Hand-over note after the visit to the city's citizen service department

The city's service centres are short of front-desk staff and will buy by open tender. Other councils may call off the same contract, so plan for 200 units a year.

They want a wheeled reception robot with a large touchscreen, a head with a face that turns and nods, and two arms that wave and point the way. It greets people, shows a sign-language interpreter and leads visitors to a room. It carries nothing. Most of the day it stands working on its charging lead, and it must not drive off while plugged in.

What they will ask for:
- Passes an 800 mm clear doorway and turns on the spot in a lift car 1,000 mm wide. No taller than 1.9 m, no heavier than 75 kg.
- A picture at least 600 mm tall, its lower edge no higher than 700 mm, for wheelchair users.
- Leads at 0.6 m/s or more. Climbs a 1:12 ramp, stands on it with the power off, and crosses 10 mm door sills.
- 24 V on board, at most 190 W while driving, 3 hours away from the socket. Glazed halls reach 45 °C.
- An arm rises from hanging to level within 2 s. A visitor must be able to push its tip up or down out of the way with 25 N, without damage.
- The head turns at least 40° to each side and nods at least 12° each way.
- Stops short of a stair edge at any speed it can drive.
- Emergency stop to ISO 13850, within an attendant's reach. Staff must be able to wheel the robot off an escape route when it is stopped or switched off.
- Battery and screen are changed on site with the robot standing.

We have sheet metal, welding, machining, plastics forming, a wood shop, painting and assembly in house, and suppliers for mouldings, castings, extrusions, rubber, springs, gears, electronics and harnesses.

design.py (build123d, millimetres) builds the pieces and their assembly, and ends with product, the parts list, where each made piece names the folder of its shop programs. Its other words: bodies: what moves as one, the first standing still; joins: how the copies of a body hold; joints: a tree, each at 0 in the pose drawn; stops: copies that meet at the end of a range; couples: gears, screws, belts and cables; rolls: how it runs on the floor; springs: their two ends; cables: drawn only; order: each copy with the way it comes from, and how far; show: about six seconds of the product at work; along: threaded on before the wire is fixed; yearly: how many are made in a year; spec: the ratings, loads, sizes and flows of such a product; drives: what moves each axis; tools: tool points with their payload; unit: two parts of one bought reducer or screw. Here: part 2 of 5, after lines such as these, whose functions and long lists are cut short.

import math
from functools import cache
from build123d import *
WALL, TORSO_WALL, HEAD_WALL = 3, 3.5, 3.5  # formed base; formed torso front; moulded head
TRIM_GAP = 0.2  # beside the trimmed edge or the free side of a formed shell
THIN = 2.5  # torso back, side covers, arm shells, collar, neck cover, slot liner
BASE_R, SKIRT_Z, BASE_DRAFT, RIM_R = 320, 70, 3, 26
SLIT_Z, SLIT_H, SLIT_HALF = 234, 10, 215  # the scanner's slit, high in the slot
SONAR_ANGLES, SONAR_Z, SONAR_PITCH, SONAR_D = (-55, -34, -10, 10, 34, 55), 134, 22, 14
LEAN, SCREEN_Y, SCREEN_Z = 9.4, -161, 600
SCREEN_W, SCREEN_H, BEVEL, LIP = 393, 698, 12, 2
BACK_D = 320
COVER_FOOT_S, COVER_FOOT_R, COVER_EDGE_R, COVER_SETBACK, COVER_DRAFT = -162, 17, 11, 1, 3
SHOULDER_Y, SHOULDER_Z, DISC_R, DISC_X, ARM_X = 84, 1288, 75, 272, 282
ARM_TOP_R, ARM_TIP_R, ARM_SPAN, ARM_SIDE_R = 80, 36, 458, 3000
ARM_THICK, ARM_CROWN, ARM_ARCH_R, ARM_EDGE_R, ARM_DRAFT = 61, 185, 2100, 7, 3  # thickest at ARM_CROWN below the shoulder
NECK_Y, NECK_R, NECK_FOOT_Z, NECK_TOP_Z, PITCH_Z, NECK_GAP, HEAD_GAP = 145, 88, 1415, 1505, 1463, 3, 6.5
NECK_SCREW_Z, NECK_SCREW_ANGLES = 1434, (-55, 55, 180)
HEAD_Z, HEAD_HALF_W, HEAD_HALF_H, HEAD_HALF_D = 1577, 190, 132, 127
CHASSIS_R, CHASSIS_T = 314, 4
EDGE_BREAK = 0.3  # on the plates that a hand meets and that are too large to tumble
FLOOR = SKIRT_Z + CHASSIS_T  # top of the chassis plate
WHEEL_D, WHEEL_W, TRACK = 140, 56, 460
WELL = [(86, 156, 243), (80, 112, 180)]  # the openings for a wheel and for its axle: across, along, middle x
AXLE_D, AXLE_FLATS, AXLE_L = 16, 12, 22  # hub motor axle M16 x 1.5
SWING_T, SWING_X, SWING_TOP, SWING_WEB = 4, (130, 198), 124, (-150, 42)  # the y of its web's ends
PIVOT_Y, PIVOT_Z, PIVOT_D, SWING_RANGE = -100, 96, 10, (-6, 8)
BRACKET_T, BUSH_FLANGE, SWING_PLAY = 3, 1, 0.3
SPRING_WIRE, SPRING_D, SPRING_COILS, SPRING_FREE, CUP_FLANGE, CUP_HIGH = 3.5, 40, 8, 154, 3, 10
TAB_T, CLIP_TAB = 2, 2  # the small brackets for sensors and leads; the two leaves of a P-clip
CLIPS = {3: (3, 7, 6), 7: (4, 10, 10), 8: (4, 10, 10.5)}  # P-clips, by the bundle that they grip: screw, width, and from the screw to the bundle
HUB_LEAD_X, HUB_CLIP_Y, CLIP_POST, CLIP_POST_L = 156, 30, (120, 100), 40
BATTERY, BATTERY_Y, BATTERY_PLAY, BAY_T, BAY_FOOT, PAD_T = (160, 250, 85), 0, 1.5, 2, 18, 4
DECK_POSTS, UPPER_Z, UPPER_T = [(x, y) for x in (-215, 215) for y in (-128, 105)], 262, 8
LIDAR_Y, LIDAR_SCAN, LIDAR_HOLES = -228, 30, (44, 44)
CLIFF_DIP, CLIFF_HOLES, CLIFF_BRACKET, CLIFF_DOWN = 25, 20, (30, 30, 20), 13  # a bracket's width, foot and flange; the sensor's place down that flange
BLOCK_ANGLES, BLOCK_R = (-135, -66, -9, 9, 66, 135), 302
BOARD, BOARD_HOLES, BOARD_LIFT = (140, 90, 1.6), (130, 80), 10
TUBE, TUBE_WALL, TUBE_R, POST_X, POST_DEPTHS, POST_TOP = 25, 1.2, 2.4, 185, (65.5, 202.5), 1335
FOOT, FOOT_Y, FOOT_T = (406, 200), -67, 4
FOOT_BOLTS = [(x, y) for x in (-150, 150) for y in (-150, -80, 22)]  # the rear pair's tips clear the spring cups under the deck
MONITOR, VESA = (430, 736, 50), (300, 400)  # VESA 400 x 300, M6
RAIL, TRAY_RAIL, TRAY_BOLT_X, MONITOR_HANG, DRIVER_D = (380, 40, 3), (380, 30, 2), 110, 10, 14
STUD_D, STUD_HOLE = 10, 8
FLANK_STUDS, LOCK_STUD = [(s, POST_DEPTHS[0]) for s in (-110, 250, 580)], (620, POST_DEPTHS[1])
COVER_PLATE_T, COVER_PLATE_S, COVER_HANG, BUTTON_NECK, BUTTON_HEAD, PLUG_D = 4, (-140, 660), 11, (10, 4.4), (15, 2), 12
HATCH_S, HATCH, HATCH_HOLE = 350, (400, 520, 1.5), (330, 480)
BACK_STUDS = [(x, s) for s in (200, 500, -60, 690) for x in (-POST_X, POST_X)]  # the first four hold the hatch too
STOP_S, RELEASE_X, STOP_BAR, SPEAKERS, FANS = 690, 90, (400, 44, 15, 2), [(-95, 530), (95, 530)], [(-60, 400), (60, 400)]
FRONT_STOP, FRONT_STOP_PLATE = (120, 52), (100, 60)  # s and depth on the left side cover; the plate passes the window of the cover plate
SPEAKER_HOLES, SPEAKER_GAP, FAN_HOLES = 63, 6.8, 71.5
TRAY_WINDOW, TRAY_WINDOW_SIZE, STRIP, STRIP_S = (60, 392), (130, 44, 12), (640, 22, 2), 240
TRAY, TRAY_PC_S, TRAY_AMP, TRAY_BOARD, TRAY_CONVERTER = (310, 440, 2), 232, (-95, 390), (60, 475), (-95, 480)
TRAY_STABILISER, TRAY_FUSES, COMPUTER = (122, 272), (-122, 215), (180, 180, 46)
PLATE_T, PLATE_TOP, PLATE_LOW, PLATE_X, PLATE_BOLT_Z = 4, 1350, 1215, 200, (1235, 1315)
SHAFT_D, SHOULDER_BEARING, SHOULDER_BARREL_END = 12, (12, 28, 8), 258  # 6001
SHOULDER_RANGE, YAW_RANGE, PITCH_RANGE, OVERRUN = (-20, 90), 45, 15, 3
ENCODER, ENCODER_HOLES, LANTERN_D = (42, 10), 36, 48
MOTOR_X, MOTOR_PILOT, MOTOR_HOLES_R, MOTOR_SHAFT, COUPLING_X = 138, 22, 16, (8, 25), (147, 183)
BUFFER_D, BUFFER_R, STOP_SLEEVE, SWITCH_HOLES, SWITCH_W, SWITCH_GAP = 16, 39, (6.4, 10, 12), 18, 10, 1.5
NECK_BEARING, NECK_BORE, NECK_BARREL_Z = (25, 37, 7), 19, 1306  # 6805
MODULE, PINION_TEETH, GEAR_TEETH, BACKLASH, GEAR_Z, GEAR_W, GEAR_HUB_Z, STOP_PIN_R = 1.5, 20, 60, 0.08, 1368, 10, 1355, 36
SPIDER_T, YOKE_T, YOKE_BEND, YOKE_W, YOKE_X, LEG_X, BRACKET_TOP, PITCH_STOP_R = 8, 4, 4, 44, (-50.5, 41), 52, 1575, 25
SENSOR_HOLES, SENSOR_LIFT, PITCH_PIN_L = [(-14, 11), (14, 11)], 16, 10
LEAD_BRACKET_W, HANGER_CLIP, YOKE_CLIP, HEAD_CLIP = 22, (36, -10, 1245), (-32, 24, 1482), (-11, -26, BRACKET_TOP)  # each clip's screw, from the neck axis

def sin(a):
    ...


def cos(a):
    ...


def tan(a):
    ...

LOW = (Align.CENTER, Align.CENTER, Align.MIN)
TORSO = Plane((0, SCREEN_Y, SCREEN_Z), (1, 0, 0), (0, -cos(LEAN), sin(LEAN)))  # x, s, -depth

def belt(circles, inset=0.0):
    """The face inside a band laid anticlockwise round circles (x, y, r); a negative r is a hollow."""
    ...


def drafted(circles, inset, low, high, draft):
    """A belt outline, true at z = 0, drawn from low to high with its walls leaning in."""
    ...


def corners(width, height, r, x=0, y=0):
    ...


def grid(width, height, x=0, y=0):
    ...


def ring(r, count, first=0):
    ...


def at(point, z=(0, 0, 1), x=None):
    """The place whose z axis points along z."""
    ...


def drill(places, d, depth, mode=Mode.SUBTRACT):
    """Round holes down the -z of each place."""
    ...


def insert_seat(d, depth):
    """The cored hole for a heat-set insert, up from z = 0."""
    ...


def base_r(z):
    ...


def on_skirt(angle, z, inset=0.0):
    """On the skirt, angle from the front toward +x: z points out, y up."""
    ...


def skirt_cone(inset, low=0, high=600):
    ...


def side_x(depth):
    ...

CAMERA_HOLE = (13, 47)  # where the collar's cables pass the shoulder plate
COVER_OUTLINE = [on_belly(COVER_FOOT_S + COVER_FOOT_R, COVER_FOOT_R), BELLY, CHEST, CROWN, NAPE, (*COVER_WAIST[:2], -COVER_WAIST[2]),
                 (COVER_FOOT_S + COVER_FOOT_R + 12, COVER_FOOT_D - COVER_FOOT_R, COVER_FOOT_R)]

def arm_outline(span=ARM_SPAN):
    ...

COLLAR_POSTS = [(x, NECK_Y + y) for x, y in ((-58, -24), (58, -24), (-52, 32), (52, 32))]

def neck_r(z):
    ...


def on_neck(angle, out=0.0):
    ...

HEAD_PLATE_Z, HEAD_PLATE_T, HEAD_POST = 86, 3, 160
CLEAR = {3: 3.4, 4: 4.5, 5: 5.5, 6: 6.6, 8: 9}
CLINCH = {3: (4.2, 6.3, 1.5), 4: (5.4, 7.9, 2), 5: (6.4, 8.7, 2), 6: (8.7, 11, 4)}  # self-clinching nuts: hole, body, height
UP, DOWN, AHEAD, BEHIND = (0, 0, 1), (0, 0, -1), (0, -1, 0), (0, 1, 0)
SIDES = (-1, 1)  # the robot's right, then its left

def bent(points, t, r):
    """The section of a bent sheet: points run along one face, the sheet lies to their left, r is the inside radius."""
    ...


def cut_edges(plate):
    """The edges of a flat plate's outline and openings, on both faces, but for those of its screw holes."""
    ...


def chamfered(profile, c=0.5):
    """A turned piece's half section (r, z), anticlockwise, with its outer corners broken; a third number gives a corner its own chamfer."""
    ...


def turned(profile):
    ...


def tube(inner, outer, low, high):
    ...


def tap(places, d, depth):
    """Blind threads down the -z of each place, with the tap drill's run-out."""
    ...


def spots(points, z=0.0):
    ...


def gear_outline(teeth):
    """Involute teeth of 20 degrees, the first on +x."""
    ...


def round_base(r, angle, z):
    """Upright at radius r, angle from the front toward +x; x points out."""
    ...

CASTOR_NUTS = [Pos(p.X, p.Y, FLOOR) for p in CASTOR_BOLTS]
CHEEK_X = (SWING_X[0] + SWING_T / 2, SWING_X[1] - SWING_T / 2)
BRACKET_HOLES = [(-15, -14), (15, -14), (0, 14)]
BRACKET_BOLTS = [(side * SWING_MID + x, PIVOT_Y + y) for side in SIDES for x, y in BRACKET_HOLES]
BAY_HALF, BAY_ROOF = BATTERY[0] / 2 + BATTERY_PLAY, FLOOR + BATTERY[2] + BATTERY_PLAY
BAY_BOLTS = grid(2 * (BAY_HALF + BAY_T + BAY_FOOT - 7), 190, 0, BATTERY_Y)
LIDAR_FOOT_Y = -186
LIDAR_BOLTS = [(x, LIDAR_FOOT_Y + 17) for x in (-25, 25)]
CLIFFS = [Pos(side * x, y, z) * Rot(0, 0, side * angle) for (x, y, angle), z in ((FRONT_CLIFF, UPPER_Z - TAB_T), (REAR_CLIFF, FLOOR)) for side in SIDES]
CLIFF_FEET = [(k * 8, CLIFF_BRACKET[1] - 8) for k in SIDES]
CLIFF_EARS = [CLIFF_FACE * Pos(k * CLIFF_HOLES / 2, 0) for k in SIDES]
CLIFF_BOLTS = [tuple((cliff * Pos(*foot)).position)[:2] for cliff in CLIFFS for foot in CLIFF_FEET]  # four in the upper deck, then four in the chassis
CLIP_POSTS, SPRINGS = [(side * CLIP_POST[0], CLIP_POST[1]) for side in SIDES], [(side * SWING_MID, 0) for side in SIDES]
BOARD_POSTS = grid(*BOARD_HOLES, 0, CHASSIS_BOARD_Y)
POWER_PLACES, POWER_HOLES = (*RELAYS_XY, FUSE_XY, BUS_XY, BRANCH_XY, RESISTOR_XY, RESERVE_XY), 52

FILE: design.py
POWER_BOLTS = [(x, y + k * POWER_HOLES / 2) for x, y in POWER_PLACES for k in SIDES]
CHASSIS_THREADS = {4: BAY_BOLTS + LIDAR_BOLTS + POWER_BOLTS + CLIFF_BOLTS[4:] + CLIP_POSTS}
DECK_THREADS = {6: FOOT_BOLTS, 5: SPRINGS, 4: CLIFF_BOLTS[:4]}


def chassis_blank():
    with BuildPart() as plate:
        with BuildSketch(Plane.XY.offset(SKIRT_Z)):
            Circle(CHASSIS_R)
            for across, along, x in WELL:
                with Locations([(side * x, 0) for side in SIDES]):
                    RectangleRounded(across, along, 10, mode=Mode.SUBTRACT)
            with Locations((0, BATTERY_Y), (0, 215)):  # lightening; the battery slides on the rims
                RectangleRounded(110, 130, 15, mode=Mode.SUBTRACT)
            with Locations((0, LIDAR_FOOT_Y + 4)):  # the lidar goes in from below
                RectangleRounded(170, 96, 15, align=(Align.CENTER, Align.MAX), mode=Mode.SUBTRACT)
            with Locations([Pos(0, 0, -FLOOR) * cliff * Pos(0, 3) for cliff in CLIFFS[2:]]):
                RectangleRounded(CLIFF_BRACKET[0] + 4, 22, 3, mode=Mode.SUBTRACT)
        extrude(amount=CHASSIS_T)
        for d, points in CHASSIS_THREADS.items():
            drill(spots(points, FLOOR), d, CHASSIS_T)
        drill(CASTOR_NUTS, CLINCH[6][0], CHASSIS_T)
        drill(spots(DECK_POSTS, FLOOR), CLEAR[8], CHASSIS_T)
        drill(spots(BRACKET_BOLTS, FLOOR), CLEAR[6], CHASSIS_T)
        drill([round_base(BLOCK_R, a, FLOOR) for a in BLOCK_ANGLES], CLEAR[5], CHASSIS_T)
    return plate.part


def make_chassis_plate():
    with BuildPart() as plate:
        add(chassis_blank())
        chamfer(cut_edges(plate.part), EDGE_BREAK)
    return plate.part


def heel(reach, angle):
    """The point of a cheek, so far behind the pivot, that lies on the chassis once the arm has swung by that angle."""
    return PIVOT_Y + reach, PIVOT_Z + (FLOOR - PIVOT_Z - reach * sin(angle)) / cos(angle)


# The chassis stands on its four castors; each drive wheel trails on a sprung arm, drops 10 and rises 14. Its spring (3.9 N/mm, 86 N) and its own weight
# press it down with 125 N, and with 90 N at the foot of a 1:12 ramp. The pivot lies ahead of the wheel and 96 above the floor, so driving adds 0.96 of the
# thrust to the wheel's load and takes it off the castors: a 13 sill needs a friction of 0.45 and 200 N. Braking eases the wheel, which slips before a
# rear castor lifts.
SWING_THREADS = {5: SPRINGS[1:], 4: [(HUB_LEAD_X - CLIPS[7][2], HUB_CLIP_Y)]}


def make_swing_arm_left():
    inner, outer = SWING_X
    low, knee, axle, tail = PIVOT_Z - 12, SWING_TOP - 2 * SWING_T, WHEEL_D / 2, SWING_WEB[1]
    nose = [(SWING_WEB[0], knee), heel(SWING_WEB[0] - PIVOT_Y, SWING_RANGE[1]), heel(-35, SWING_RANGE[1]), (PIVOT_Y - 28, low), (PIVOT_Y + 28, low)]
    cheeks = ([heel(35, SWING_RANGE[0]), heel(78, SWING_RANGE[0]), (-12, 100), (tail, 100)],
              [(-55, low), (-22, axle - 20), (tail - 8, axle - 20), (tail, axle - 12)])
    with BuildPart() as arm:
        extrude(Plane.XZ.offset(-SWING_WEB[0]) * bent([(outer, knee - 4), (outer, SWING_TOP), (inner, SWING_TOP), (inner, knee - 4)], SWING_T, SWING_T),
                amount=tail - SWING_WEB[0], dir=BEHIND)
        for x, cheek in zip(CHEEK_X, cheeks):
            with BuildSketch(Plane.YZ.offset(x)) as outline:
                Polygon(*nose, *cheek, (tail, knee), align=None)
                fillet([v for v in outline.vertices() if -60 < v.X < tail - 1], 8)
            extrude(amount=SWING_T / 2, both=True)
        with BuildSketch(Plane.YZ.offset(outer)):
            with Locations((0, axle)):
                Circle(AXLE_D / 2 + 0.1)
                Rectangle(AXLE_FLATS + 0.2, 20, mode=Mode.INTERSECT)
        extrude(amount=-SWING_T, mode=Mode.SUBTRACT)
        drill([at((outer, PIVOT_Y, PIVOT_Z), (1, 0, 0))], PIVOT_D + 2, outer - inner)
        for d, points in SWING_THREADS.items():
            drill(spots(points, SWING_TOP), d, SWING_T)
    return arm.part


def make_swing_arm_right():
    with BuildPart() as arm:
        add(make_swing_arm_left().mirror(Plane.YZ))
    return arm.part


SPRING_L, CUP_R = UPPER_Z - SWING_TOP - 2 * CUP_FLANGE, SPRING_D / 2 - SPRING_WIRE - 0.5
SPRING_CUP = chamfered([(CLEAR[5] / 2, 0, 0), (SPRING_D / 2 + 1, 0), (SPRING_D / 2 + 1, CUP_FLANGE), (CUP_R, CUP_FLANGE), (CUP_R, CUP_HIGH, 1.5),
                        (CLEAR[5] / 2, CUP_HIGH, 0)])


def make_wheel_spring():
    """As fitted, on a level floor."""
    with BuildPart() as spring:
        add(tube(SPRING_D - 2 * SPRING_WIRE, SPRING_D, 0, SPRING_L))
    return spring.part


def make_spring_cup():
    """One on the swing arm and one under the upper deck: each centres an end of the spring."""
    with BuildPart() as cup:
        add(turned(SPRING_CUP))
    return cup.part


def make_cliff_bracket():
    """Its foot lies on z = 0, and the sensor on its flange looks toward -y and down."""
    wide, foot, flange = CLIFF_BRACKET
    with BuildPart() as bracket:
        extrude(Plane.YZ * bent([(foot, TAB_T), (0, TAB_T), (flange * sin(CLIFF_DIP), TAB_T - flange * cos(CLIFF_DIP))], TAB_T, TAB_T), amount=wide / 2, both=True)
        fillet([e for e in bracket.edges().filter_by(GeomType.LINE) if e.length < TAB_T + 0.1], 3)
        drill(spots(CLIFF_FEET, TAB_T), CLEAR[4], TAB_T)
        drill(CLIFF_EARS, CLINCH[3][0], TAB_T)
    return bracket.part


BRACKET_HALF = (SWING_X[1] - SWING_X[0]) / 2 + BUSH_FLANGE + SWING_PLAY + BRACKET_T


def make_pivot_bracket():
    rise = PIVOT_Z - FLOOR
    with BuildPart() as bracket:
        extrude(Plane.XZ * bent([(-BRACKET_HALF, rise + 14), (-BRACKET_HALF, 0), (BRACKET_HALF, 0), (BRACKET_HALF, rise + 14)], BRACKET_T, BRACKET_T),
                amount=25, both=True)
        fillet(bracket.edges().filter_by(Axis.X).group_by(Axis.Z)[-1], 12)
        drill([at((BRACKET_HALF, 0, rise), (1, 0, 0))], PIVOT_D, 2 * BRACKET_HALF)
        drill(spots(BRACKET_HOLES, BRACKET_T), CLINCH[6][0], BRACKET_T)
    return bracket.part


PIN_GRIP = 2 * BRACKET_HALF + 0.5
PIN_GROOVE = (-PIN_GRIP - 1.05, -PIN_GRIP)  # DIN 6799, 8
PIVOT_PIN = chamfered([(0, -PIN_GRIP - 4), (4.98, -PIN_GRIP - 4), (4.98, PIN_GROOVE[0], 0), (4, PIN_GROOVE[0]), (4, -PIN_GRIP), (4.98, -PIN_GRIP, 0), (4.98, 0),
                       (7.5, 0), (7.5, 3), (0, 3)])


def make_pivot_pin():
    with BuildPart() as pin:
        add(turned(PIVOT_PIN))
    return pin.part


STOP_FACE_Y, STOP_HALF = BATTERY_Y + BATTERY[1] / 2 + PAD_T, 48
STOP_BOLTS = [at((x, STOP_FACE_Y, BAY_ROOF + 15), BEHIND) for x in (-35, 35)]


def make_battery_bay():
    """The battery slides in from the door, up to the tongue in front; the roof carries the chassis board."""
    t, foot, front = BAY_T, BAY_HALF + BAY_T + BAY_FOOT, BATTERY_Y - BATTERY[1] / 2
    with BuildPart() as bay:
        extrude(Plane.XZ.offset(-BATTERY_Y) * bent([(-foot, FLOOR), (-BAY_HALF, FLOOR), (-BAY_HALF, BAY_ROOF), (BAY_HALF, BAY_ROOF), (BAY_HALF, FLOOR),
                                                    (foot, FLOOR)], t, t), amount=BATTERY[1] / 2 - 8, both=True)
        extrude(Plane.YZ * bent([(front, BAY_ROOF - 40), (front, BAY_ROOF), (STOP_FACE_Y, BAY_ROOF), (STOP_FACE_Y, BAY_ROOF + 24)], t, t), amount=STOP_HALF,
                both=True)
        fillet([e for e in bay.edges().filter_by(Axis.Z) if abs(e.center().X) > foot - 1], 5)
        fillet([e for e in bay.edges().filter_by(Axis.Y) if e.length < t + 0.1 and abs(e.center().Z - BAY_ROOF) > 20], 5)
        drill(spots(BAY_BOLTS, FLOOR + t), CLEAR[4], t)
        drill(spots(BOARD_POSTS, BAY_ROOF + t), CLINCH[3][0], t)
        drill(STOP_BOLTS, CLINCH[4][0], t)
    return bay.part


def make_battery_stop():
    """Its foam pad presses the battery against the bay's tongue."""
    with BuildPart() as stop:
        with BuildSketch(Plane.XZ.offset(-STOP_FACE_Y)):
            with Locations((0, BAY_ROOF + 24)):
                RectangleRounded(2 * STOP_HALF, 60, 5, align=(Align.CENTER, Align.MAX))
        extrude(amount=-BRACKET_T)
        drill([p * Pos(0, 0, BRACKET_T) for p in STOP_BOLTS], CLEAR[4], BRACKET_T)
    return stop.part


def plain(d, length):
    """The half section of a length of bar."""
    return chamfered([(0, 0), (d / 2, 0), (d / 2, length), (0, length)])


DECK_POST_L, DECK_POST_D = UPPER_Z - FLOOR, 20


def make_deck_post():
    with BuildPart() as post:
        add(turned(plain(DECK_POST_D, DECK_POST_L)))
        tap([Pos(0, 0, DECK_POST_L), Rot(180, 0, 0)], 8, 20)
    return post.part


def make_upper_deck():
    with BuildPart() as deck:
        with BuildSketch(Plane.XY.offset(UPPER_Z)):
            add(belt([(190, -155, 15), *((*DECK_POSTS[k], 18) for k in (2, 3, 1, 0)), (-190, -155, 15)]))
            with Locations((0, -66)):  # the harnesses rise through here
                RectangleRounded(250, 150, 20, mode=Mode.SUBTRACT)
            with Locations((0, 70)):
                RectangleRounded(320, 56, 20, mode=Mode.SUBTRACT)
        extrude(amount=UPPER_T)
        drill(spots(DECK_POSTS, UPPER_Z + UPPER_T), CLEAR[8], UPPER_T)
        for d, points in DECK_THREADS.items():
            drill(spots(points, UPPER_Z + UPPER_T), d, UPPER_T)
    return deck.part


LIDAR_Z = SLIT_Z - LIDAR_SCAN


def make_lidar_bracket():
    t = BRACKET_T
    with BuildPart() as bracket:
        extrude(Plane.YZ * bent([(LIDAR_Y - 34, LIDAR_Z - t), (LIDAR_FOOT_Y - t, LIDAR_Z - t), (LIDAR_FOOT_Y - t, SKIRT_Z - t),
                                 (LIDAR_FOOT_Y + 28, SKIRT_Z - t)], t, t), amount=36, both=True)
        ends = bracket.edges().filter_by(Axis.Z).group_by(Axis.Y)
        fillet(ends[0] + ends[-1], 6)
        drill(spots(LIDAR_BOLTS, SKIRT_Z), CLEAR[4], t)
        drill(spots(grid(*LIDAR_HOLES, 0, LIDAR_Y), LIDAR_Z), CLEAR[3], t)
    return bracket.part


GLUE, BLOCK_BOSS = 0.05, 10


def make_shell_block():
    """Bonded inside the skirt while it is screwed to a chassis plate, which is its jig. The jig sets the deck's outer face to its height, so
    neither the formed deck's thickness nor the skirt's shrinkage reaches the torso."""
    skirt, wall = round_base(BLOCK_R, 0, FLOOR).inverse() * skirt_cone(WALL + GLUE), base_r(FLOOR) - WALL - 3.6
    with BuildPart() as block:
        add(drafted(corners(40, 40, 6, 10), 0, 0, 18, 1))
        add(skirt, mode=Mode.INTERSECT)
        add(Solid.make_cone(wall, wall + 0.3, 16, Plane((-BLOCK_R, 0, THIN), (0, 1, 0))), mode=Mode.SUBTRACT)
        Cone(5.6, 5.4, BLOCK_BOSS, align=LOW)
        with BuildSketch():  # rib from the boss to the wall
            Rectangle(wall - BLOCK_R + 1, 2, align=(Align.MIN, Align.CENTER))
        extrude(amount=9, taper=1)
        add(insert_seat(5, BLOCK_BOSS), mode=Mode.SUBTRACT)
    return block.part


HOLDER_DEEP, SONAR_SCREWS = 13, [(0, -26), (0, 26)]


def behind_skirt(inset):
    return on_skirt(0, SONAR_Z).inverse() * skirt_cone(WALL + GLUE + inset)


def make_sonar_holder():
    """Bonded behind a pair of ports."""
    barrels, back = [(0, k * SONAR_PITCH / 2) for k in SIDES], -HOLDER_DEEP
    with BuildPart() as holder:
        with BuildSketch(Plane.XY.offset(back)):
            RectangleRounded(26, 64, 5)
        extrude(amount=HOLDER_DEEP, taper=-1)
        add(behind_skirt(THIN), mode=Mode.SUBTRACT)
        with Locations(spots(barrels, back)):
            Cone(8.9, 9.1, HOLDER_DEEP, align=LOW)
        with Locations(spots(SONAR_SCREWS, back)):
            Cone(3, 3.2, HOLDER_DEEP, align=LOW)
        add(behind_skirt(0), mode=Mode.INTERSECT)
        with Locations(spots(barrels, back)):
            Cone(SONAR_D / 2 + 0.35, SONAR_D / 2 + 0.15, HOLDER_DEEP, align=LOW, mode=Mode.SUBTRACT)
        with Locations(spots(SONAR_SCREWS, back)):
            Cone(1.2, 1.07, HOLDER_DEEP, align=LOW, mode=Mode.SUBTRACT)
    return holder.part


# ---------------------------------------------------------------- torso frame
FRAME_Z = UPPER_Z + UPPER_T + FOOT_T
POST_L = (POST_TOP - FRAME_Z) / cos(LEAN)
POST_HOLES = [at((TUBE / 2, 0, (z - FRAME_Z) / cos(LEAN)), (1, 0, 0)) for z in PLATE_BOLT_Z]
RAIL_S = [SCREEN_H / 2 + k * VESA[1] / 2 for k in SIDES]
TRAY_D = POST_DEPTHS[1] + TUBE / 2 + TRAY_RAIL[2]


def lean_y(depth, z):
    """The y of a line along the torso at that depth, at height z."""
    return SCREEN_Y + (depth + (z - SCREEN_Z) * sin(LEAN)) / cos(LEAN)


def in_torso(x, s, depth, z=DOWN):
    """A place in the torso; z is given in its axes, and points to the back unless said."""
    return TORSO.location * at((x, s, -depth), z)


def make_foot_plate():
    with BuildPart() as plate:
        with BuildSketch():
            with Locations((0, FOOT_Y)):
                RectangleRounded(*FOOT, 10)
                RectangleRounded(260, 150, 20, mode=Mode.SUBTRACT)
        extrude(amount=FOOT_T)
        drill(spots(FOOT_BOLTS, FOOT_T), CLEAR[6], FOOT_T)
        drill(spots([(side * POST_X, lean_y(d, FRAME_Z)) for side in SIDES for d in POST_DEPTHS], FOOT_T), 8, FOOT_T)  # for the pins of the welding jig; drains
    return plate.part


def stud_holes(rear):
    """Through both walls of a post, from a face that carries studs."""
    foot_s = (FRAME_Z - SCREEN_Z + POST_DEPTHS[rear] * sin(LEAN)) / cos(LEAN)
    across = [at((TUBE / 2, 0, s - foot_s), (1, 0, 0)) for s, _ in ([LOCK_STUD] if rear else FLANK_STUDS)]
    return across + [at((0, TUBE / 2, s - foot_s), BEHIND) for _, s in BACK_STUDS[::2] if rear]


def post(rear):
    with BuildPart() as part:
        with BuildSketch(Plane.XY.offset(-10)):
            RectangleRounded(TUBE, TUBE, TUBE_R)
            RectangleRounded(TUBE - 2 * TUBE_WALL, TUBE - 2 * TUBE_WALL, TUBE_R - TUBE_WALL, mode=Mode.SUBTRACT)
        extrude(amount=POST_L + 20)
        for z, keep in ((0, Keep.TOP), (POST_L, Keep.BOTTOM)):  # both ends lie level
            split(bisect_by=Plane((0, 0, z), (1, 0, 0), (0, -sin(LEAN), cos(LEAN))), keep=keep)
        drill(POST_HOLES, 9, TUBE)  # for M6 rivet nuts
        drill(stud_holes(rear), STUD_HOLE, TUBE)
    return part.part


def make_frame_post():
    return post(False)


def make_rear_post():
    return post(True)


def make_rail():
    """The monitor hangs by its screws in the keyholes, at its true height, before they are tightened."""
    with BuildPart() as rail:
        with BuildSketch():
            RectangleRounded(*RAIL[:2], 4)
            with Locations([(side * VESA[0] / 2, -MONITOR_HANG) for side in SIDES]):
                Circle(6, mode=Mode.SUBTRACT)
                with Locations((0, MONITOR_HANG / 2)):
                    SlotCenterToCenter(MONITOR_HANG, CLEAR[6], rotation=90, mode=Mode.SUBTRACT)
        extrude(amount=RAIL[2])
    return rail.part


RAIL_NUTS = spots([(side * TRAY_BOLT_X, 0) for side in SIDES], TRAY_RAIL[2])


def make_tray_rail():
    with BuildPart() as rail:
        with BuildSketch():
            RectangleRounded(*TRAY_RAIL[:2], 4)
        extrude(amount=TRAY_RAIL[2])
        drill(RAIL_NUTS, CLINCH[4][0], TRAY_RAIL[2])
        drill(spots([(side * VESA[0] / 2, 0) for side in SIDES], TRAY_RAIL[2]), DRIVER_D, TRAY_RAIL[2])  # a driver reaches the monitor's screws through here
    return rail.part


def stud_section(length):
    """Its spigot passes both walls of the post."""
    return chamfered([(0, -TUBE), (STUD_HOLE / 2 - 0.05, -TUBE), (STUD_HOLE / 2 - 0.05, 0), (STUD_D / 2, 0, 0), (STUD_D / 2, length, 0.3), (0, length)])


FLANK_STUD, LOCK_STUD_SECTION = (stud_section(round(side_x(d - STUD_D / 2) - TORSO_WALL - POST_X - TUBE / 2 - 0.05, 1)) for d in POST_DEPTHS)
BACK_STUD, TOP_STUD = (stud_section(BACK_D - THIN - POST_DEPTHS[1] - TUBE / 2 - less) for less in (0, STOP_BAR[3]))


def stud(section):
    with BuildPart() as part:
        add(turned(section))
        tap([Pos(0, 0, section[-1][1])], 5, 12)
    return part.part


def make_flank_stud():
    return stud(FLANK_STUD)


def make_lock_stud():
    return stud(LOCK_STUD_SECTION)


def make_back_stud():
    return stud(BACK_STUD)


def make_top_stud():
    return stud(TOP_STUD)


def make_stop_bar():
    """Bonded behind the stop button, it leads a blow into the top studs: 250 N bend it by 1.5 at 115 MPa."""
    length, wide, deep, t = STOP_BAR
    with BuildPart() as bar:
        extrude(Plane.YZ * bent([(-wide / 2, deep), (-wide / 2, 0), (wide / 2, 0), (wide / 2, deep)], t, t), amount=length / 2, both=True)
        fillet(bar.edges().filter_by(Axis.Y).group_by(Axis.Z)[-1], 4)
        drill(spots([(side * POST_X, 0) for side in SIDES], t), CLEAR[6], t)
        drill(spots([(0, 0), (RELEASE_X, 0)], t), 22.5, t)
    return bar.part


def make_stop_plate():
    """Bonded behind the front stop button, it spreads a blow over the side cover: 250 N bend the skin beside it by about 1 at 27 MPa."""
    with BuildPart() as plate:
        with BuildSketch():
            RectangleRounded(*FRONT_STOP_PLATE, 6)
        extrude(amount=STOP_BAR[3])
        drill([Pos(0, 0, STOP_BAR[3])], 22.5, STOP_BAR[3])
    return plate.part


TRAY_S = SCREEN_H / 2
TRAY_HOLES = {4: [(side * TRAY_BOLT_X, s) for side in SIDES for s in RAIL_S], "pc": grid(100, 100, 0, TRAY_PC_S)}  # VESA 100
MODULE_HOLES = 80
MODULE_SCREWS = [(x + k * MODULE_HOLES / 2, s) for x, s in (TRAY_CONVERTER, TRAY_AMP)
                 for k in SIDES] + [(x, s + k * MODULE_HOLES / 2) for x, s in (TRAY_STABILISER, TRAY_FUSES) for k in SIDES]
TRAY_NUTS = MODULE_SCREWS + grid(*BOARD_HOLES, *TRAY_BOARD)


def make_equipment_tray():
    """In the torso's axes, its rear face on z = 0."""
    with BuildPart() as tray:
        with BuildSketch():
            with Locations((0, TRAY_S)):
                RectangleRounded(*TRAY[:2], 8)
                with GridLocations(*TRAY[:2], 2, 2):  # the corners leave the way to the monitor's screws free
                    RectangleRounded(TRAY[0] - VESA[0] + 2 * DRIVER_D, TRAY[1] - VESA[1] + 2 * DRIVER_D, 6, mode=Mode.SUBTRACT)
            with Locations(TRAY_WINDOW):  # cables to the screen pass here
                RectangleRounded(*TRAY_WINDOW_SIZE, mode=Mode.SUBTRACT)
        extrude(amount=TRAY[2])
        drill(spots(TRAY_HOLES[4] + TRAY_HOLES["pc"], TRAY[2]), CLEAR[4], TRAY[2])
        drill(spots(TRAY_NUTS, TRAY[2]), CLINCH[3][0], TRAY[2])
    return tray.part


def hatch_blank():
    """In the torso's axes, its outer face on z = 0."""
    with BuildPart() as hatch:
        with BuildSketch():
            with Locations((0, HATCH_S)):
                RectangleRounded(*HATCH[:2], 16)
            for x, s in SPEAKERS + FANS:  # grilles
                for k in range(-4, 5):
                    with Locations((x, s + 7.5 * k)):
                        SlotOverall(2 * round(math.sqrt(35**2 - (7.5 * k) ** 2)), 4, mode=Mode.SUBTRACT)
            with Locations([(x, 140) for x in (-95, 0, 95)]):  # air inlet
                with GridLocations(0, 9, 1, 5):
                    SlotOverall(80, 4, mode=Mode.SUBTRACT)
        extrude(amount=HATCH[2])
        drill(spots(BACK_STUDS[:4], HATCH[2]), CLEAR[6], HATCH[2])
        drill(spots([p for c in SPEAKERS for p in grid(SPEAKER_HOLES, SPEAKER_HOLES, *c)], HATCH[2]), CLEAR[3], HATCH[2])
        drill(spots([p for c in FANS for p in grid(FAN_HOLES, FAN_HOLES, *c)], HATCH[2]), 5.2, HATCH[2])
    return hatch.part


def make_hatch():
    with BuildPart() as hatch:
        add(hatch_blank())
        chamfer(cut_edges(hatch.part), EDGE_BREAK)
    return hatch.part


def make_seam_strip():
    with BuildPart() as strip:
        with BuildSketch():
            RectangleRounded(*STRIP[:2], 4)
        extrude(amount=STRIP[2])
    return strip.part


def make_cover_plate():
    """Bonded between a side cover's long walls, whose inside the tool forms; its ends are free. Its keyholes hang on the buttons."""
    with BuildPart() as plate:
        with BuildSketch():
            add(belt(COVER_OUTLINE, COVER_SETBACK + THIN + COVER_PLATE_T * tan(COVER_DRAFT) + TRIM_GAP))
            with Locations((COVER_PLATE_S[0], 0)):
                Rectangle(COVER_PLATE_S[1] - COVER_PLATE_S[0], 2 * BACK_D, align=(Align.MIN, Align.CENTER), mode=Mode.INTERSECT)
            for s, depth, length, width in ((70, 52, 260, 70), (345, 58, 130, 90), (485, 82, 110, 130), (600, 130, 80, 80)):
                with Locations((s, depth)):
                    RectangleRounded(length, width, 25, mode=Mode.SUBTRACT)
            with Locations([(s - COVER_HANG, depth) for s, depth in FLANK_STUDS]):
                Circle(BUTTON_HEAD[0] / 2 + 1, mode=Mode.SUBTRACT)
                with Locations((COVER_HANG / 2 + 0.5, 0)):
                    SlotCenterToCenter(COVER_HANG + 1, BUTTON_NECK[0] + 0.6, mode=Mode.SUBTRACT)
        extrude(amount=COVER_PLATE_T)
        drill(spots([LOCK_STUD], COVER_PLATE_T), CLEAR[6], COVER_PLATE_T)
    return plate.part


BUTTON_HIGH = BUTTON_NECK[1] + BUTTON_HEAD[1]
COVER_BUTTON = chamfered([(CLEAR[5] / 2, 0, 0), (BUTTON_NECK[0] / 2, 0, 0.2), (BUTTON_NECK[0] / 2, BUTTON_NECK[1]), (BUTTON_HEAD[0] / 2, BUTTON_NECK[1], 0.8),
                          (BUTTON_HEAD[0] / 2, BUTTON_HIGH), (CLEAR[5] / 2, BUTTON_HIGH, 0)])


def make_cover_button():
    with BuildPart() as part:
        add(turned(COVER_BUTTON))
    return part.part


# ---------------------------------------------------------------- shoulders but for the discs; z is the distance from the robot's middle
PLATE_OUT, PLATE_UNDER, GEAR_GAP = PLATE_X + PLATE_T, PLATE_TOP - PLATE_T, MODULE * (PINION_TEETH + GEAR_TEETH) / 2
SPIGOT_D, FLANGE_D, SHOULDER_BOLTS, NECK_BOLTS = 44, 64, ring(27, 4, 45), ring(27, 4)
MOTOR_BOLTS = ring(MOTOR_HOLES_R, 4, 45)
YAW_CLEAR = math.degrees(math.acos((STOP_PIN_R**2 + BUFFER_R**2 - (BUFFER_D + STOP_SLEEVE[1]) ** 2 / 4) / (2 * STOP_PIN_R * BUFFER_R))) + OVERRUN
YAW_BUFFERS = [(side * BUFFER_R * sin(YAW_RANGE + YAW_CLEAR), NECK_Y + BUFFER_R * cos(YAW_RANGE + YAW_CLEAR)) for side in SIDES]
YAW_SWITCH = Pos(0, NECK_Y + STOP_PIN_R + (STOP_SLEEVE[1] + SWITCH_W) / 2 + SWITCH_GAP, PLATE_TOP)
GROMMET_D = 24


def by_shoulder(side, x):
    """On the shoulder axis: x points down, z outward."""
    return at((side * x, SHOULDER_Y, SHOULDER_Z), (side, 0, 0), DOWN)


SWITCH_BOLTS = [(-SWITCH_HOLES / 2, 0), (SWITCH_HOLES / 2, 0)]
SHOULDER_SCREWS = [by_shoulder(side, PLATE_OUT) * p for side in SIDES for p in spots(SHOULDER_BOLTS)]
PLATE_BOLTS = [at((side * PLATE_OUT, lean_y(d, z), z), (side, 0, 0)) for side in SIDES for d in POST_DEPTHS for z in PLATE_BOLT_Z]
HANGER_Y = NECK_Y + HANGER_CLIP[1] + 4
HANGER_BOLTS = [(HANGER_CLIP[0] + x, HANGER_Y) for x in (13, 25)]
PLATE_THREADS = {4: spots(COLLAR_POSTS + HANGER_BOLTS, PLATE_TOP), 3: [YAW_SWITCH * p for p in spots(SWITCH_BOLTS)]}


def make_shoulder_plate():
    knee, near, far = PLATE_UNDER - 12, POST_DEPTHS[0] - TUBE / 2 - 1, POST_DEPTHS[1] + TUBE / 2 + 2
    front, back = round(lean_y(near, knee)), round(lean_y(far, knee)) + 6
    with BuildPart() as plate:
        extrude(Plane.XZ * bent([(PLATE_OUT, PLATE_LOW), (PLATE_OUT, PLATE_TOP), (-PLATE_OUT, PLATE_TOP), (-PLATE_OUT, PLATE_LOW)], PLATE_T, 5), amount=250,
                both=True)
        with BuildSketch(Plane.YZ) as flank:
            Polygon((lean_y(near, PLATE_LOW), PLATE_LOW), (lean_y(far, PLATE_LOW), PLATE_LOW), (back, knee), (back, PLATE_TOP + 5), (front, PLATE_TOP + 5),
                    (front, knee), align=None)
            fillet(flank.vertices().group_by(Axis.Y)[0], 8)
        extrude(amount=250, both=True, mode=Mode.INTERSECT)
        with BuildSketch(Plane.XY.offset(PLATE_UNDER)):  # tongue for the neck's home switch
            with Locations((0, back)):
                RectangleRounded(50, 32, 6)
        extrude(amount=PLATE_T)
        top = lambda points, x=0, y=0: spots([(x + a, y + b) for a, b in points], PLATE_TOP)
        drill(top([(0, NECK_Y)]), SPIGOT_D + 0.2, PLATE_T)
        drill(top([(0, NECK_Y - GEAR_GAP)]), MOTOR_PILOT + 0.2, PLATE_T)
        drill(top(NECK_BOLTS, 0, NECK_Y) + top(MOTOR_BOLTS, 0, NECK_Y - GEAR_GAP), CLEAR[4], PLATE_T)
        drill(top(YAW_BUFFERS), CLINCH[6][0], PLATE_T)
        drill(top([CAMERA_HOLE]), GROMMET_D, PLATE_T)  # for the collar's cables
        drill(top([(side * 90, NECK_Y) for side in SIDES]), 36, PLATE_T)  # lightening
        drill(PLATE_BOLTS, 7.5, PLATE_T)
        drill([by_shoulder(side, PLATE_OUT) for side in SIDES], SPIGOT_D + 0.2, PLATE_T)
        drill(SHOULDER_SCREWS, CLEAR[4], PLATE_T)
        for d, places in PLATE_THREADS.items():
            drill(places, d, PLATE_T)
    return plate.part


def housing_section(spigot, barrel, length, bore):
    """A bearing housing from its flange's face at z = 0; bore: its inside, from the barrel's end back to the spigot."""
    return chamfered([(bore[-1][0], -spigot), (SPIGOT_D / 2, -spigot), (SPIGOT_D / 2, 0), (FLANGE_D / 2, 0), (FLANGE_D / 2, FLANGE_T), (barrel / 2, FLANGE_T),
                      (barrel / 2, length), *bore])


SHOULDER_L, NECK_L = SHOULDER_BARREL_END - PLATE_OUT, PLATE_UNDER - NECK_BARREL_Z
SHOULDER_GROOVE, SHOULDER_LIP_D, NECK_LAND_D, FLANGE_T = (29.4, 1.3), 24, 34, 6
SHOULDER_SPIGOT, ENCODER_BOLTS = PLATE_T + 3, ring(ENCODER_HOLES / 2, 2, 90)  # the spigot passes the plate and centres the lantern
NECK_SEAT_D, NECK_LAND = NECK_BEARING[1] - 0.02, (NECK_BEARING[2], NECK_L - 3 - NECK_BEARING[2])  # 6805 in an N7 seat
SHOULDER_SEAT_R, NECK_SEAT_R = SHOULDER_BEARING[1] / 2, NECK_SEAT_D / 2
# Both bearings of a shoulder go in at the spigot, up to a lip; a DIN 472 circlip holds them.
SHOULDER_HOUSING = housing_section(SHOULDER_SPIGOT, 38, SHOULDER_L,
                                   [(SHOULDER_LIP_D / 2, SHOULDER_L), (SHOULDER_LIP_D / 2, SHOULDER_L - 3, 0), (SHOULDER_SEAT_R, SHOULDER_L - 3), (SHOULDER_SEAT_R, 0, 0),
                                    (SHOULDER_GROOVE[0] / 2, 0), (SHOULDER_GROOVE[0] / 2, -SHOULDER_GROOVE[1]), (SHOULDER_SEAT_R, -SHOULDER_GROOVE[1], 0)])
# The neck's bearings go in from either end, against a land between them; the sleeve's shoulder and its circlip hold them. An anvil passes the land and
# backs the upper inner ring while the sleeve is pressed in; the lower bearing follows under a tool that bears on both its rings.
NECK_HOUSING = housing_section(PLATE_T, 46, NECK_L, [(NECK_SEAT_R, NECK_L), (NECK_SEAT_R, NECK_LAND[1]), (NECK_LAND_D / 2, NECK_LAND[1], 0),
                                                     (NECK_LAND_D / 2, NECK_LAND[0], 0), (NECK_SEAT_R, NECK_LAND[0])])

ENCODER_SEATS = [p * Rot(180, 0, 0) for p in spots(ENCODER_BOLTS, -SHOULDER_SPIGOT)]


def spacer_section(bearing, length):
    r, high = bearing[1] / 2 - 0.1, length - 3 - 2 * bearing[2]
    return chamfered([(r - 1.9, 0), (r, 0), (r, high), (r - 1.9, high)], 0.3)


SHOULDER_SPACER = spacer_section(SHOULDER_BEARING, SHOULDER_L)


def make_shoulder_housing():
    with BuildPart() as housing:
        add(turned(SHOULDER_HOUSING))
        drill(spots(SHOULDER_BOLTS, FLANGE_T), CLEAR[4], FLANGE_T)
        tap(ENCODER_SEATS, 3, 7)
    return housing.part


def make_shoulder_spacer():
    with BuildPart() as spacer:
        add(turned(SHOULDER_SPACER))
    return spacer.part


SHAFT_IN, SHAFT_COLLAR, SHAFT_OUT = 166, (SHOULDER_BARREL_END - 3, 262), 284.5
KEY, KEY_X, KEY_FLOOR = (4, 16), 273, SHAFT_D / 2 - 2.5  # DIN 6885 A 4 x 4 x 16
DRIVE_KEY, DRIVE_KEY_X, MOTOR_KEY, MOTOR_KEYWAY_R = (4, 25), 182, (3, 16), MOTOR_SHAFT[0] / 2 + 1.4  # for coupling and encoder; in a gearbox's shaft
SHAFT_GROOVE = (PLATE_OUT - 1.1, PLATE_OUT)  # DIN 471, 12
SHOULDER_SHAFT = chamfered([(0, SHAFT_IN), (5.98, SHAFT_IN), (5.98, SHAFT_GROOVE[0], 0), (5.75, SHAFT_GROOVE[0]), (5.75, PLATE_OUT), (6, PLATE_OUT, 0),
                            (6, SHAFT_COLLAR[0]), (8, SHAFT_COLLAR[0]),
                            (8, SHAFT_COLLAR[1]), (5.99, SHAFT_COLLAR[1]), (5.99, SHAFT_OUT), (0, SHAFT_OUT)])


def make_shoulder_shaft():
    """Its keys lie toward +x."""
    with BuildPart() as shaft:
        add(turned(SHOULDER_SHAFT))
        tap([Pos(0, 0, SHAFT_OUT)], 4, 10)
        with BuildSketch(Plane.YZ.offset(KEY_FLOOR)):
            for (wide, long), x in ((KEY, KEY_X), (DRIVE_KEY, DRIVE_KEY_X)):
                with Locations((0, x)):
                    SlotOverall(long, wide, rotation=90)
        extrude(amount=4, mode=Mode.SUBTRACT)
    return shaft.part


ENCODER_X, COUPLING_SCREWS, LANTERN_END = PLATE_OUT - SHOULDER_SPIGOT - ENCODER[1], (COUPLING_X[0] + 8, COUPLING_X[1] - 8), MOTOR_X + 4
LANTERN = chamfered([(MOTOR_PILOT / 2 + 0.03, MOTOR_X), (LANTERN_D / 2, MOTOR_X), (LANTERN_D / 2, PLATE_X - FLANGE_T), (FLANGE_D / 2, PLATE_X - FLANGE_T),
                     (FLANGE_D / 2, PLATE_X), (SPIGOT_D / 2 + 0.04, PLATE_X), (SPIGOT_D / 2 + 0.04, LANTERN_END), (MOTOR_PILOT / 2 + 0.03, LANTERN_END, 0)])
LANTERN_PORTS = [at((LANTERN_D / 2, 0, x), (1, 0, 0)) for x in (*COUPLING_SCREWS, ENCODER_X + 1.5)]  # for the coupling's set screws and the encoder's plug


def make_motor_lantern():
    """Turned in line, it centres the gearbox on the bearing housing within 0.1."""
    with BuildPart() as lantern:
        add(turned(LANTERN))
        drill(spots(MOTOR_BOLTS, LANTERN_END), CLEAR[4], LANTERN_END - MOTOR_X)
        drill(spots(SHOULDER_BOLTS, PLATE_X), 4, FLANGE_T)
        drill(LANTERN_PORTS, 10, 5)
    return lantern.part


ARM_BOLTS, DISC_PILOT, ARM_PLATE_T = ring(42, 4, 45), 30, 4
DISC_WINDOWS, DISC_WINDOW_D, KEYWAY_R = ring(48, 4), 38, SHAFT_D / 2 + 1.8
SHOULDER_DISC = chamfered([(6, SHAFT_COLLAR[1]), (15, SHAFT_COLLAR[1]), (15, DISC_X), (DISC_R, DISC_X, 1.5), (DISC_R, ARM_X, 1.5), (DISC_PILOT / 2, ARM_X),
                           (DISC_PILOT / 2, ARM_X + 3), (6, ARM_X + 3)])


def make_shoulder_disc():
    with BuildPart() as disc:
        add(turned(SHOULDER_DISC))
        drill(spots(ARM_BOLTS, ARM_X), 5, ARM_X - DISC_X)
        drill(spots(DISC_WINDOWS, ARM_X), DISC_WINDOW_D, ARM_X - DISC_X)  # lightening
        with Locations((0, 0, SHAFT_COLLAR[1])):
            Box(KEYWAY_R, KEY[0], 30, align=(Align.MIN, Align.CENTER, Align.MIN), mode=Mode.SUBTRACT)
    return disc.part


def make_arm_plate():
    """Bonded into the shell's rim, whose inside the tool forms; it is 1 short, for the shell's shrinkage."""
    with BuildPart() as plate:
        extrude(belt(arm_outline(ARM_SPAN - 1), THIN + ARM_PLATE_T * tan(ARM_DRAFT) + TRIM_GAP), amount=ARM_PLATE_T, dir=UP)
        drill([Pos(0, 0, ARM_PLATE_T)], DISC_PILOT + 0.3, ARM_PLATE_T)
        drill(spots(ARM_BOLTS, ARM_PLATE_T), CLEAR[5], ARM_PLATE_T)
    return plate.part


# ---------------------------------------------------------------- neck; about the neck axis, at true heights
SPIDER_Z = NECK_SCREW_Z - SPIDER_T / 2
YOKE_Z, YOKE_BOLTS, SLEEVE_SEAT = SPIDER_Z + SPIDER_T, ring(20, 4, 45), 28
SLEEVE_CLIP = NECK_BARREL_Z + 3
SLEEVE_GROOVE = (SLEEVE_CLIP - 1.3, SLEEVE_CLIP)  # DIN 471, 25
NECK_SLEEVE = chamfered([(NECK_BORE / 2, SLEEVE_CLIP - 5, 1), (12.48, SLEEVE_CLIP - 5), (12.48, SLEEVE_GROOVE[0], 0), (11.95, SLEEVE_GROOVE[0]),
                         (11.95, SLEEVE_CLIP), (12.5, SLEEVE_CLIP, 0),
                         (12.5, PLATE_UNDER), (13.5, PLATE_UNDER, 0.2), (13.5, PLATE_TOP), (13.99, PLATE_TOP + 1),
                         (13.99, GEAR_Z + GEAR_W), (16, GEAR_Z + GEAR_W), (16, SPIDER_Z - 8),
                         (26, SPIDER_Z - 8), (26, SPIDER_Z),
                         (13, SPIDER_Z), (13, SPIDER_Z + 4), (NECK_BORE / 2, SPIDER_Z + 4, 1)])
GEAR_SCREW_Z, GEAR_KEY_Z, GEAR_KEY_FLOOR, GEAR_KEYWAY_R = (GEAR_HUB_Z + GEAR_Z) / 2, GEAR_HUB_Z + 10, SLEEVE_SEAT / 2 - 2.5, SLEEVE_SEAT / 2 + 1.8


def make_neck_housing():
    with BuildPart() as housing:
        add(turned(NECK_HOUSING))
        drill(spots(NECK_BOLTS, FLANGE_T), 4, FLANGE_T)
    return housing.part


def make_neck_sleeve():
    with BuildPart() as sleeve:
        add(turned(NECK_SLEEVE))
        drill(spots(YOKE_BOLTS, SPIDER_Z), 4, 8)
        with BuildSketch(Plane.YZ.offset(GEAR_KEY_FLOOR)):
            with Locations((0, GEAR_KEY_Z)):
                SlotOverall(KEY[1], KEY[0], rotation=90)
        extrude(amount=4, mode=Mode.SUBTRACT)
    return sleeve.part


def gear_blank(teeth, bore, hub, low, high):
    tip = MODULE * (teeth + 2) / 2
    return chamfered([(bore / 2, GEAR_HUB_Z), (hub / 2, GEAR_HUB_Z), (hub / 2, low), (tip, low, 0), (tip, high, 0), (bore / 2, high)])


GEAR_HUB, PINION_HUB = 44, 22
GEAR_BLANK = gear_blank(GEAR_TEETH, SLEEVE_SEAT, GEAR_HUB, GEAR_Z, GEAR_Z + GEAR_W)
PINION_BLANK = gear_blank(PINION_TEETH, MOTOR_SHAFT[0], PINION_HUB, GEAR_Z - 1, GEAR_Z + GEAR_W + 1)


def gear(blank, teeth):
    with BuildPart() as wheel:
        add(turned(blank))
        extrude(Pos(0, 0, GEAR_HUB_Z - 1) * gear_outline(teeth), amount=30, dir=UP, mode=Mode.INTERSECT)
    return wheel.part


def make_yaw_gear():
    with BuildPart() as wheel:
        add(gear(GEAR_BLANK, GEAR_TEETH))
        drill([at((GEAR_HUB / 2, 0, GEAR_SCREW_Z), (1, 0, 0))], 5, GEAR_HUB / 2)
        drill([Pos(0, STOP_PIN_R, GEAR_Z + GEAR_W)], 6, GEAR_W)
        with Locations((0, 0, GEAR_HUB_Z)):
            Box(GEAR_KEYWAY_R, KEY[0], 30, align=(Align.MIN, Align.CENTER, Align.MIN), mode=Mode.SUBTRACT)
    return wheel.part


def make_yaw_pinion():
    with BuildPart() as wheel:
        add(gear(PINION_BLANK, PINION_TEETH))
        drill([at((PINION_HUB / 2, 0, GEAR_SCREW_Z), (1, 0, 0))], 4, PINION_HUB / 2)
        with Locations((0, 0, GEAR_HUB_Z)):
            Box(MOTOR_KEYWAY_R, MOTOR_KEY[0], 30, align=(Align.MIN, Align.CENTER, Align.MIN), mode=Mode.SUBTRACT)
    return wheel.part


SPIDER_W, SPIDER_THREAD, CHEEK_BOLTS = 12, 9, [(YOKE_X[0] + 14.5, k * 15) for k in SIDES]
SPIDER_R = round(math.sqrt((neck_r(SPIDER_Z + SPIDER_T) - THIN) ** 2 - (SPIDER_W / 2 - 2) ** 2) - 0.05, 1)
SPIDER_TIPS = [on_neck(a, SPIDER_R - neck_r(NECK_SCREW_Z)) for a in NECK_SCREW_ANGLES]


def make_neck_spider():
    with BuildPart() as spider:
        with BuildSketch(Plane.XY.offset(SPIDER_Z)) as outline:
            Circle(30)
            for angle in NECK_SCREW_ANGLES:
                with Locations(Rot(0, 0, angle - 90) * Pos(SPIDER_R / 2, 0)):
                    RectangleRounded(SPIDER_R, SPIDER_W, 2)
            fillet([v for v in outline.vertices() if abs(math.hypot(v.X, v.Y) - 30) < 0.1 and abs(v.Y) > 1], 6)
            RectangleRounded(-YOKE_X[0], YOKE_W, 4, align=(Align.MAX, Align.CENTER))  # under the cheek that carries the stop
        extrude(amount=SPIDER_T)
        drill([Pos(0, 0, YOKE_Z)], 26.2, SPIDER_T)
        drill(spots(YOKE_BOLTS, YOKE_Z), CLEAR[4], SPIDER_T)
        drill(spots(CHEEK_BOLTS, YOKE_Z), 4, SPIDER_T)
        tap(SPIDER_TIPS, 3, SPIDER_THREAD)
    return spider.part


WORM_BOLTS = grid(42, 28, -12, 0)  # in the gear motor's axes
WORM = at((YOKE_X[1] - YOKE_T, 0, PITCH_Z), (1, 0, 0), DOWN)
PITCH_BUSH, PITCH_BORE = at((-LEG_X, 0, PITCH_Z), (1, 0, 0)), 12
PITCH_PINS = {d: at((YOKE_X[0], 0, PITCH_Z + z), (-1, 0, 0)) for d, z in ((8, 0), (6, PITCH_STOP_R))}  # pivot and stop, by their threads


def make_yoke():
    pins, motor = YOKE_X
    with BuildPart() as yoke:
        extrude(Plane.XZ * bent([(pins, PITCH_Z + 36), (pins, YOKE_Z), (motor, YOKE_Z), (motor, PITCH_Z + 42)], YOKE_T, YOKE_BEND), amount=YOKE_W / 2,
                both=True)
        fillet([e for e in yoke.edges().filter_by(Axis.X) if e.center().Z > PITCH_Z], 6)
        drill([Pos(0, 0, YOKE_Z + YOKE_T)], 24, YOKE_T)
        drill(spots(YOKE_BOLTS + CHEEK_BOLTS, YOKE_Z + YOKE_T), CLEAR[4], YOKE_T)
        drill([WORM * Pos(0, 0, YOKE_T)], 13.2, YOKE_T)
        drill([WORM * p for p in spots(WORM_BOLTS, YOKE_T)], 4.4, YOKE_T)
        for d, place in PITCH_PINS.items():
            drill([place], d + 0.1, YOKE_T)
    return yoke.part


# The four leads of the neck are gripped under the shoulder plate and on the yoke, and twist over the 237 between the two clips. The display's leads bow
# from the yoke to a clip under the head plate, and the sensor's to a clip on its own board, so no nod or turn reaches a plug.
HANGER_SEAT = at((HANGER_CLIP[0], NECK_Y + HANGER_CLIP[1], HANGER_CLIP[2]), (-1, 0, 0), BEHIND)
YOKE_SEAT, HEAD_SEAT = at(YOKE_CLIP, AHEAD), at(HEAD_CLIP, DOWN, (-1, 0, 0))


def make_lead_hanger():
    x, t = HANGER_CLIP[0], BRACKET_T
    with BuildPart() as hanger:
        extrude(Plane.XZ.offset(-HANGER_Y) * bent([(x + 32, PLATE_UNDER), (x, PLATE_UNDER), (x, HANGER_CLIP[2] - 9)], t, t), amount=LEAD_BRACKET_W / 2, both=True)
        fillet([e for e in hanger.edges().filter_by(GeomType.LINE) if e.length < t + 0.1], 3)
        drill(spots(HANGER_BOLTS, PLATE_UNDER), CLEAR[4], t)
        drill([HANGER_SEAT], CLINCH[4][0], t)
    return hanger.part


def make_yoke_lead_bracket():
    """It lies under the two screws of the yoke's cheek."""
    (x, y, z), floor = YOKE_CLIP, YOKE_Z + YOKE_T
    with BuildPart() as bracket:
        extrude(Plane.YZ.offset(x + 1) * bent([(-YOKE_W / 2, floor), (y + TAB_T, floor), (y + TAB_T, z + 9)], TAB_T, TAB_T), amount=LEAD_BRACKET_W / 2, both=True)
        fillet([e for e in bracket.edges().filter_by(GeomType.LINE) if e.length < TAB_T + 0.1], 3)
        drill(spots(CHEEK_BOLTS, floor + TAB_T), CLEAR[4], TAB_T)
        drill([YOKE_SEAT], CLINCH[4][0], TAB_T)
    return bracket.part


# The head slips on the hub at 4.5 N m, a third over the motor's peak, so that a push on it can't strip the worm: 840 N from three disc springs on a
# friction washer. The spigot holds the springs while they are free, and the cap seats on it, so nothing is set by hand.
LINING, THRUST_T, SEAT_T, DISC_SPRING, DISC_FREE, DISC_FITTED, DISC_COUNT = (12.2, 30, 1), 1.5, 1, (12.2, 25, 0.9), 1.6, 1.1, 3
HUB_FACE, SPRINGS_X = LEG_X - LINING[2], LEG_X + YOKE_T + THRUST_T + SEAT_T
SPRINGS_END = SPRINGS_X + DISC_COUNT * DISC_FITTED
HUB_START, HUB_FLANGE, HUB_BORE_END, HUB_END = YOKE_X[1] + 1, HUB_FACE - 7, LEG_X + 1, SPRINGS_X + DISC_COUNT * DISC_FREE + 1
CLUTCH_CAP = chamfered([(6, SPRINGS_END, 0), (9, SPRINGS_END), (9, HUB_END + 2.5), (CLEAR[5] / 2, HUB_END + 2.5, 0), (CLEAR[5] / 2, HUB_END, 0), (6, HUB_END)])
PITCH_HUB = chamfered([(4, HUB_START), (7, HUB_START), (7, HUB_FLANGE), (LINING[1] / 2, HUB_FLANGE), (LINING[1] / 2, HUB_FACE), (5.97, HUB_FACE),
                       (5.97, HUB_END), (2.5, HUB_END, 0),
                       (2.5, HUB_BORE_END + 0.5 + 1.4 * tan(31)), (3.9, HUB_BORE_END + 0.5), (3.9, HUB_BORE_END, 0), (4, HUB_BORE_END)])
HUB_SCREW, TONGUE_BOLTS = at((LINING[1] / 2, 0, (HUB_FLANGE + HUB_FACE) / 2), (1, 0, 0)), grid(76, 22)


def make_pitch_hub():
    with BuildPart() as hub:
        add(turned(PITCH_HUB))
        drill([HUB_SCREW], 5, LINING[1] / 2)
    return hub.part


def make_clutch_cap():
    with BuildPart() as part:
        add(turned(CLUTCH_CAP))
    return part.part


PITCH_SENSOR = at((-LEG_X - YOKE_T, 0, PITCH_Z), (-1, 0, 0), AHEAD)  # on the right bracket's outer face, y up


def make_head_bracket():
    """One on each side of the yoke: the right one turns on its bush and carries the sensor; the left one is clamped on the hub."""
    out, half = LEG_X + YOKE_T, 19
    with BuildPart() as bracket:
        extrude(Plane.XZ * bent([(-28, BRACKET_TOP), (-out, BRACKET_TOP), (-out, PITCH_Z - half)], YOKE_T, YOKE_BEND), amount=half, both=True)
        fillet(bracket.edges().filter_by(Axis.X).group_by(Axis.Z)[0], half - 1)
        fillet(bracket.edges().filter_by(Axis.Z).group_by(Axis.X)[-1], 4)
        drill([PITCH_BUSH], PITCH_BORE, YOKE_T)
        drill([PITCH_SENSOR * p for p in spots(SENSOR_HOLES)], 3, YOKE_T)
        drill(spots(TONGUE_BOLTS[:2], BRACKET_TOP), CLINCH[4][0], YOKE_T)
        with BuildSketch(Plane.YZ.offset(-out)):
            with BuildLine(mode=Mode.PRIVATE):
                way = CenterArc((0, PITCH_Z), PITCH_STOP_R, 90 - PITCH_RANGE - OVERRUN / 2, 2 * PITCH_RANGE + OVERRUN)
            SlotArc(way, 9)
        extrude(amount=YOKE_T, mode=Mode.SUBTRACT)
    return bracket.part


FACE_BOLTS = grid(160, 100)
HEAD_CLIP_NUT = at((HEAD_CLIP[0], BRACKET_TOP + HEAD_PLATE_T - HEAD_Z, -HEAD_CLIP[1]), BEHIND)
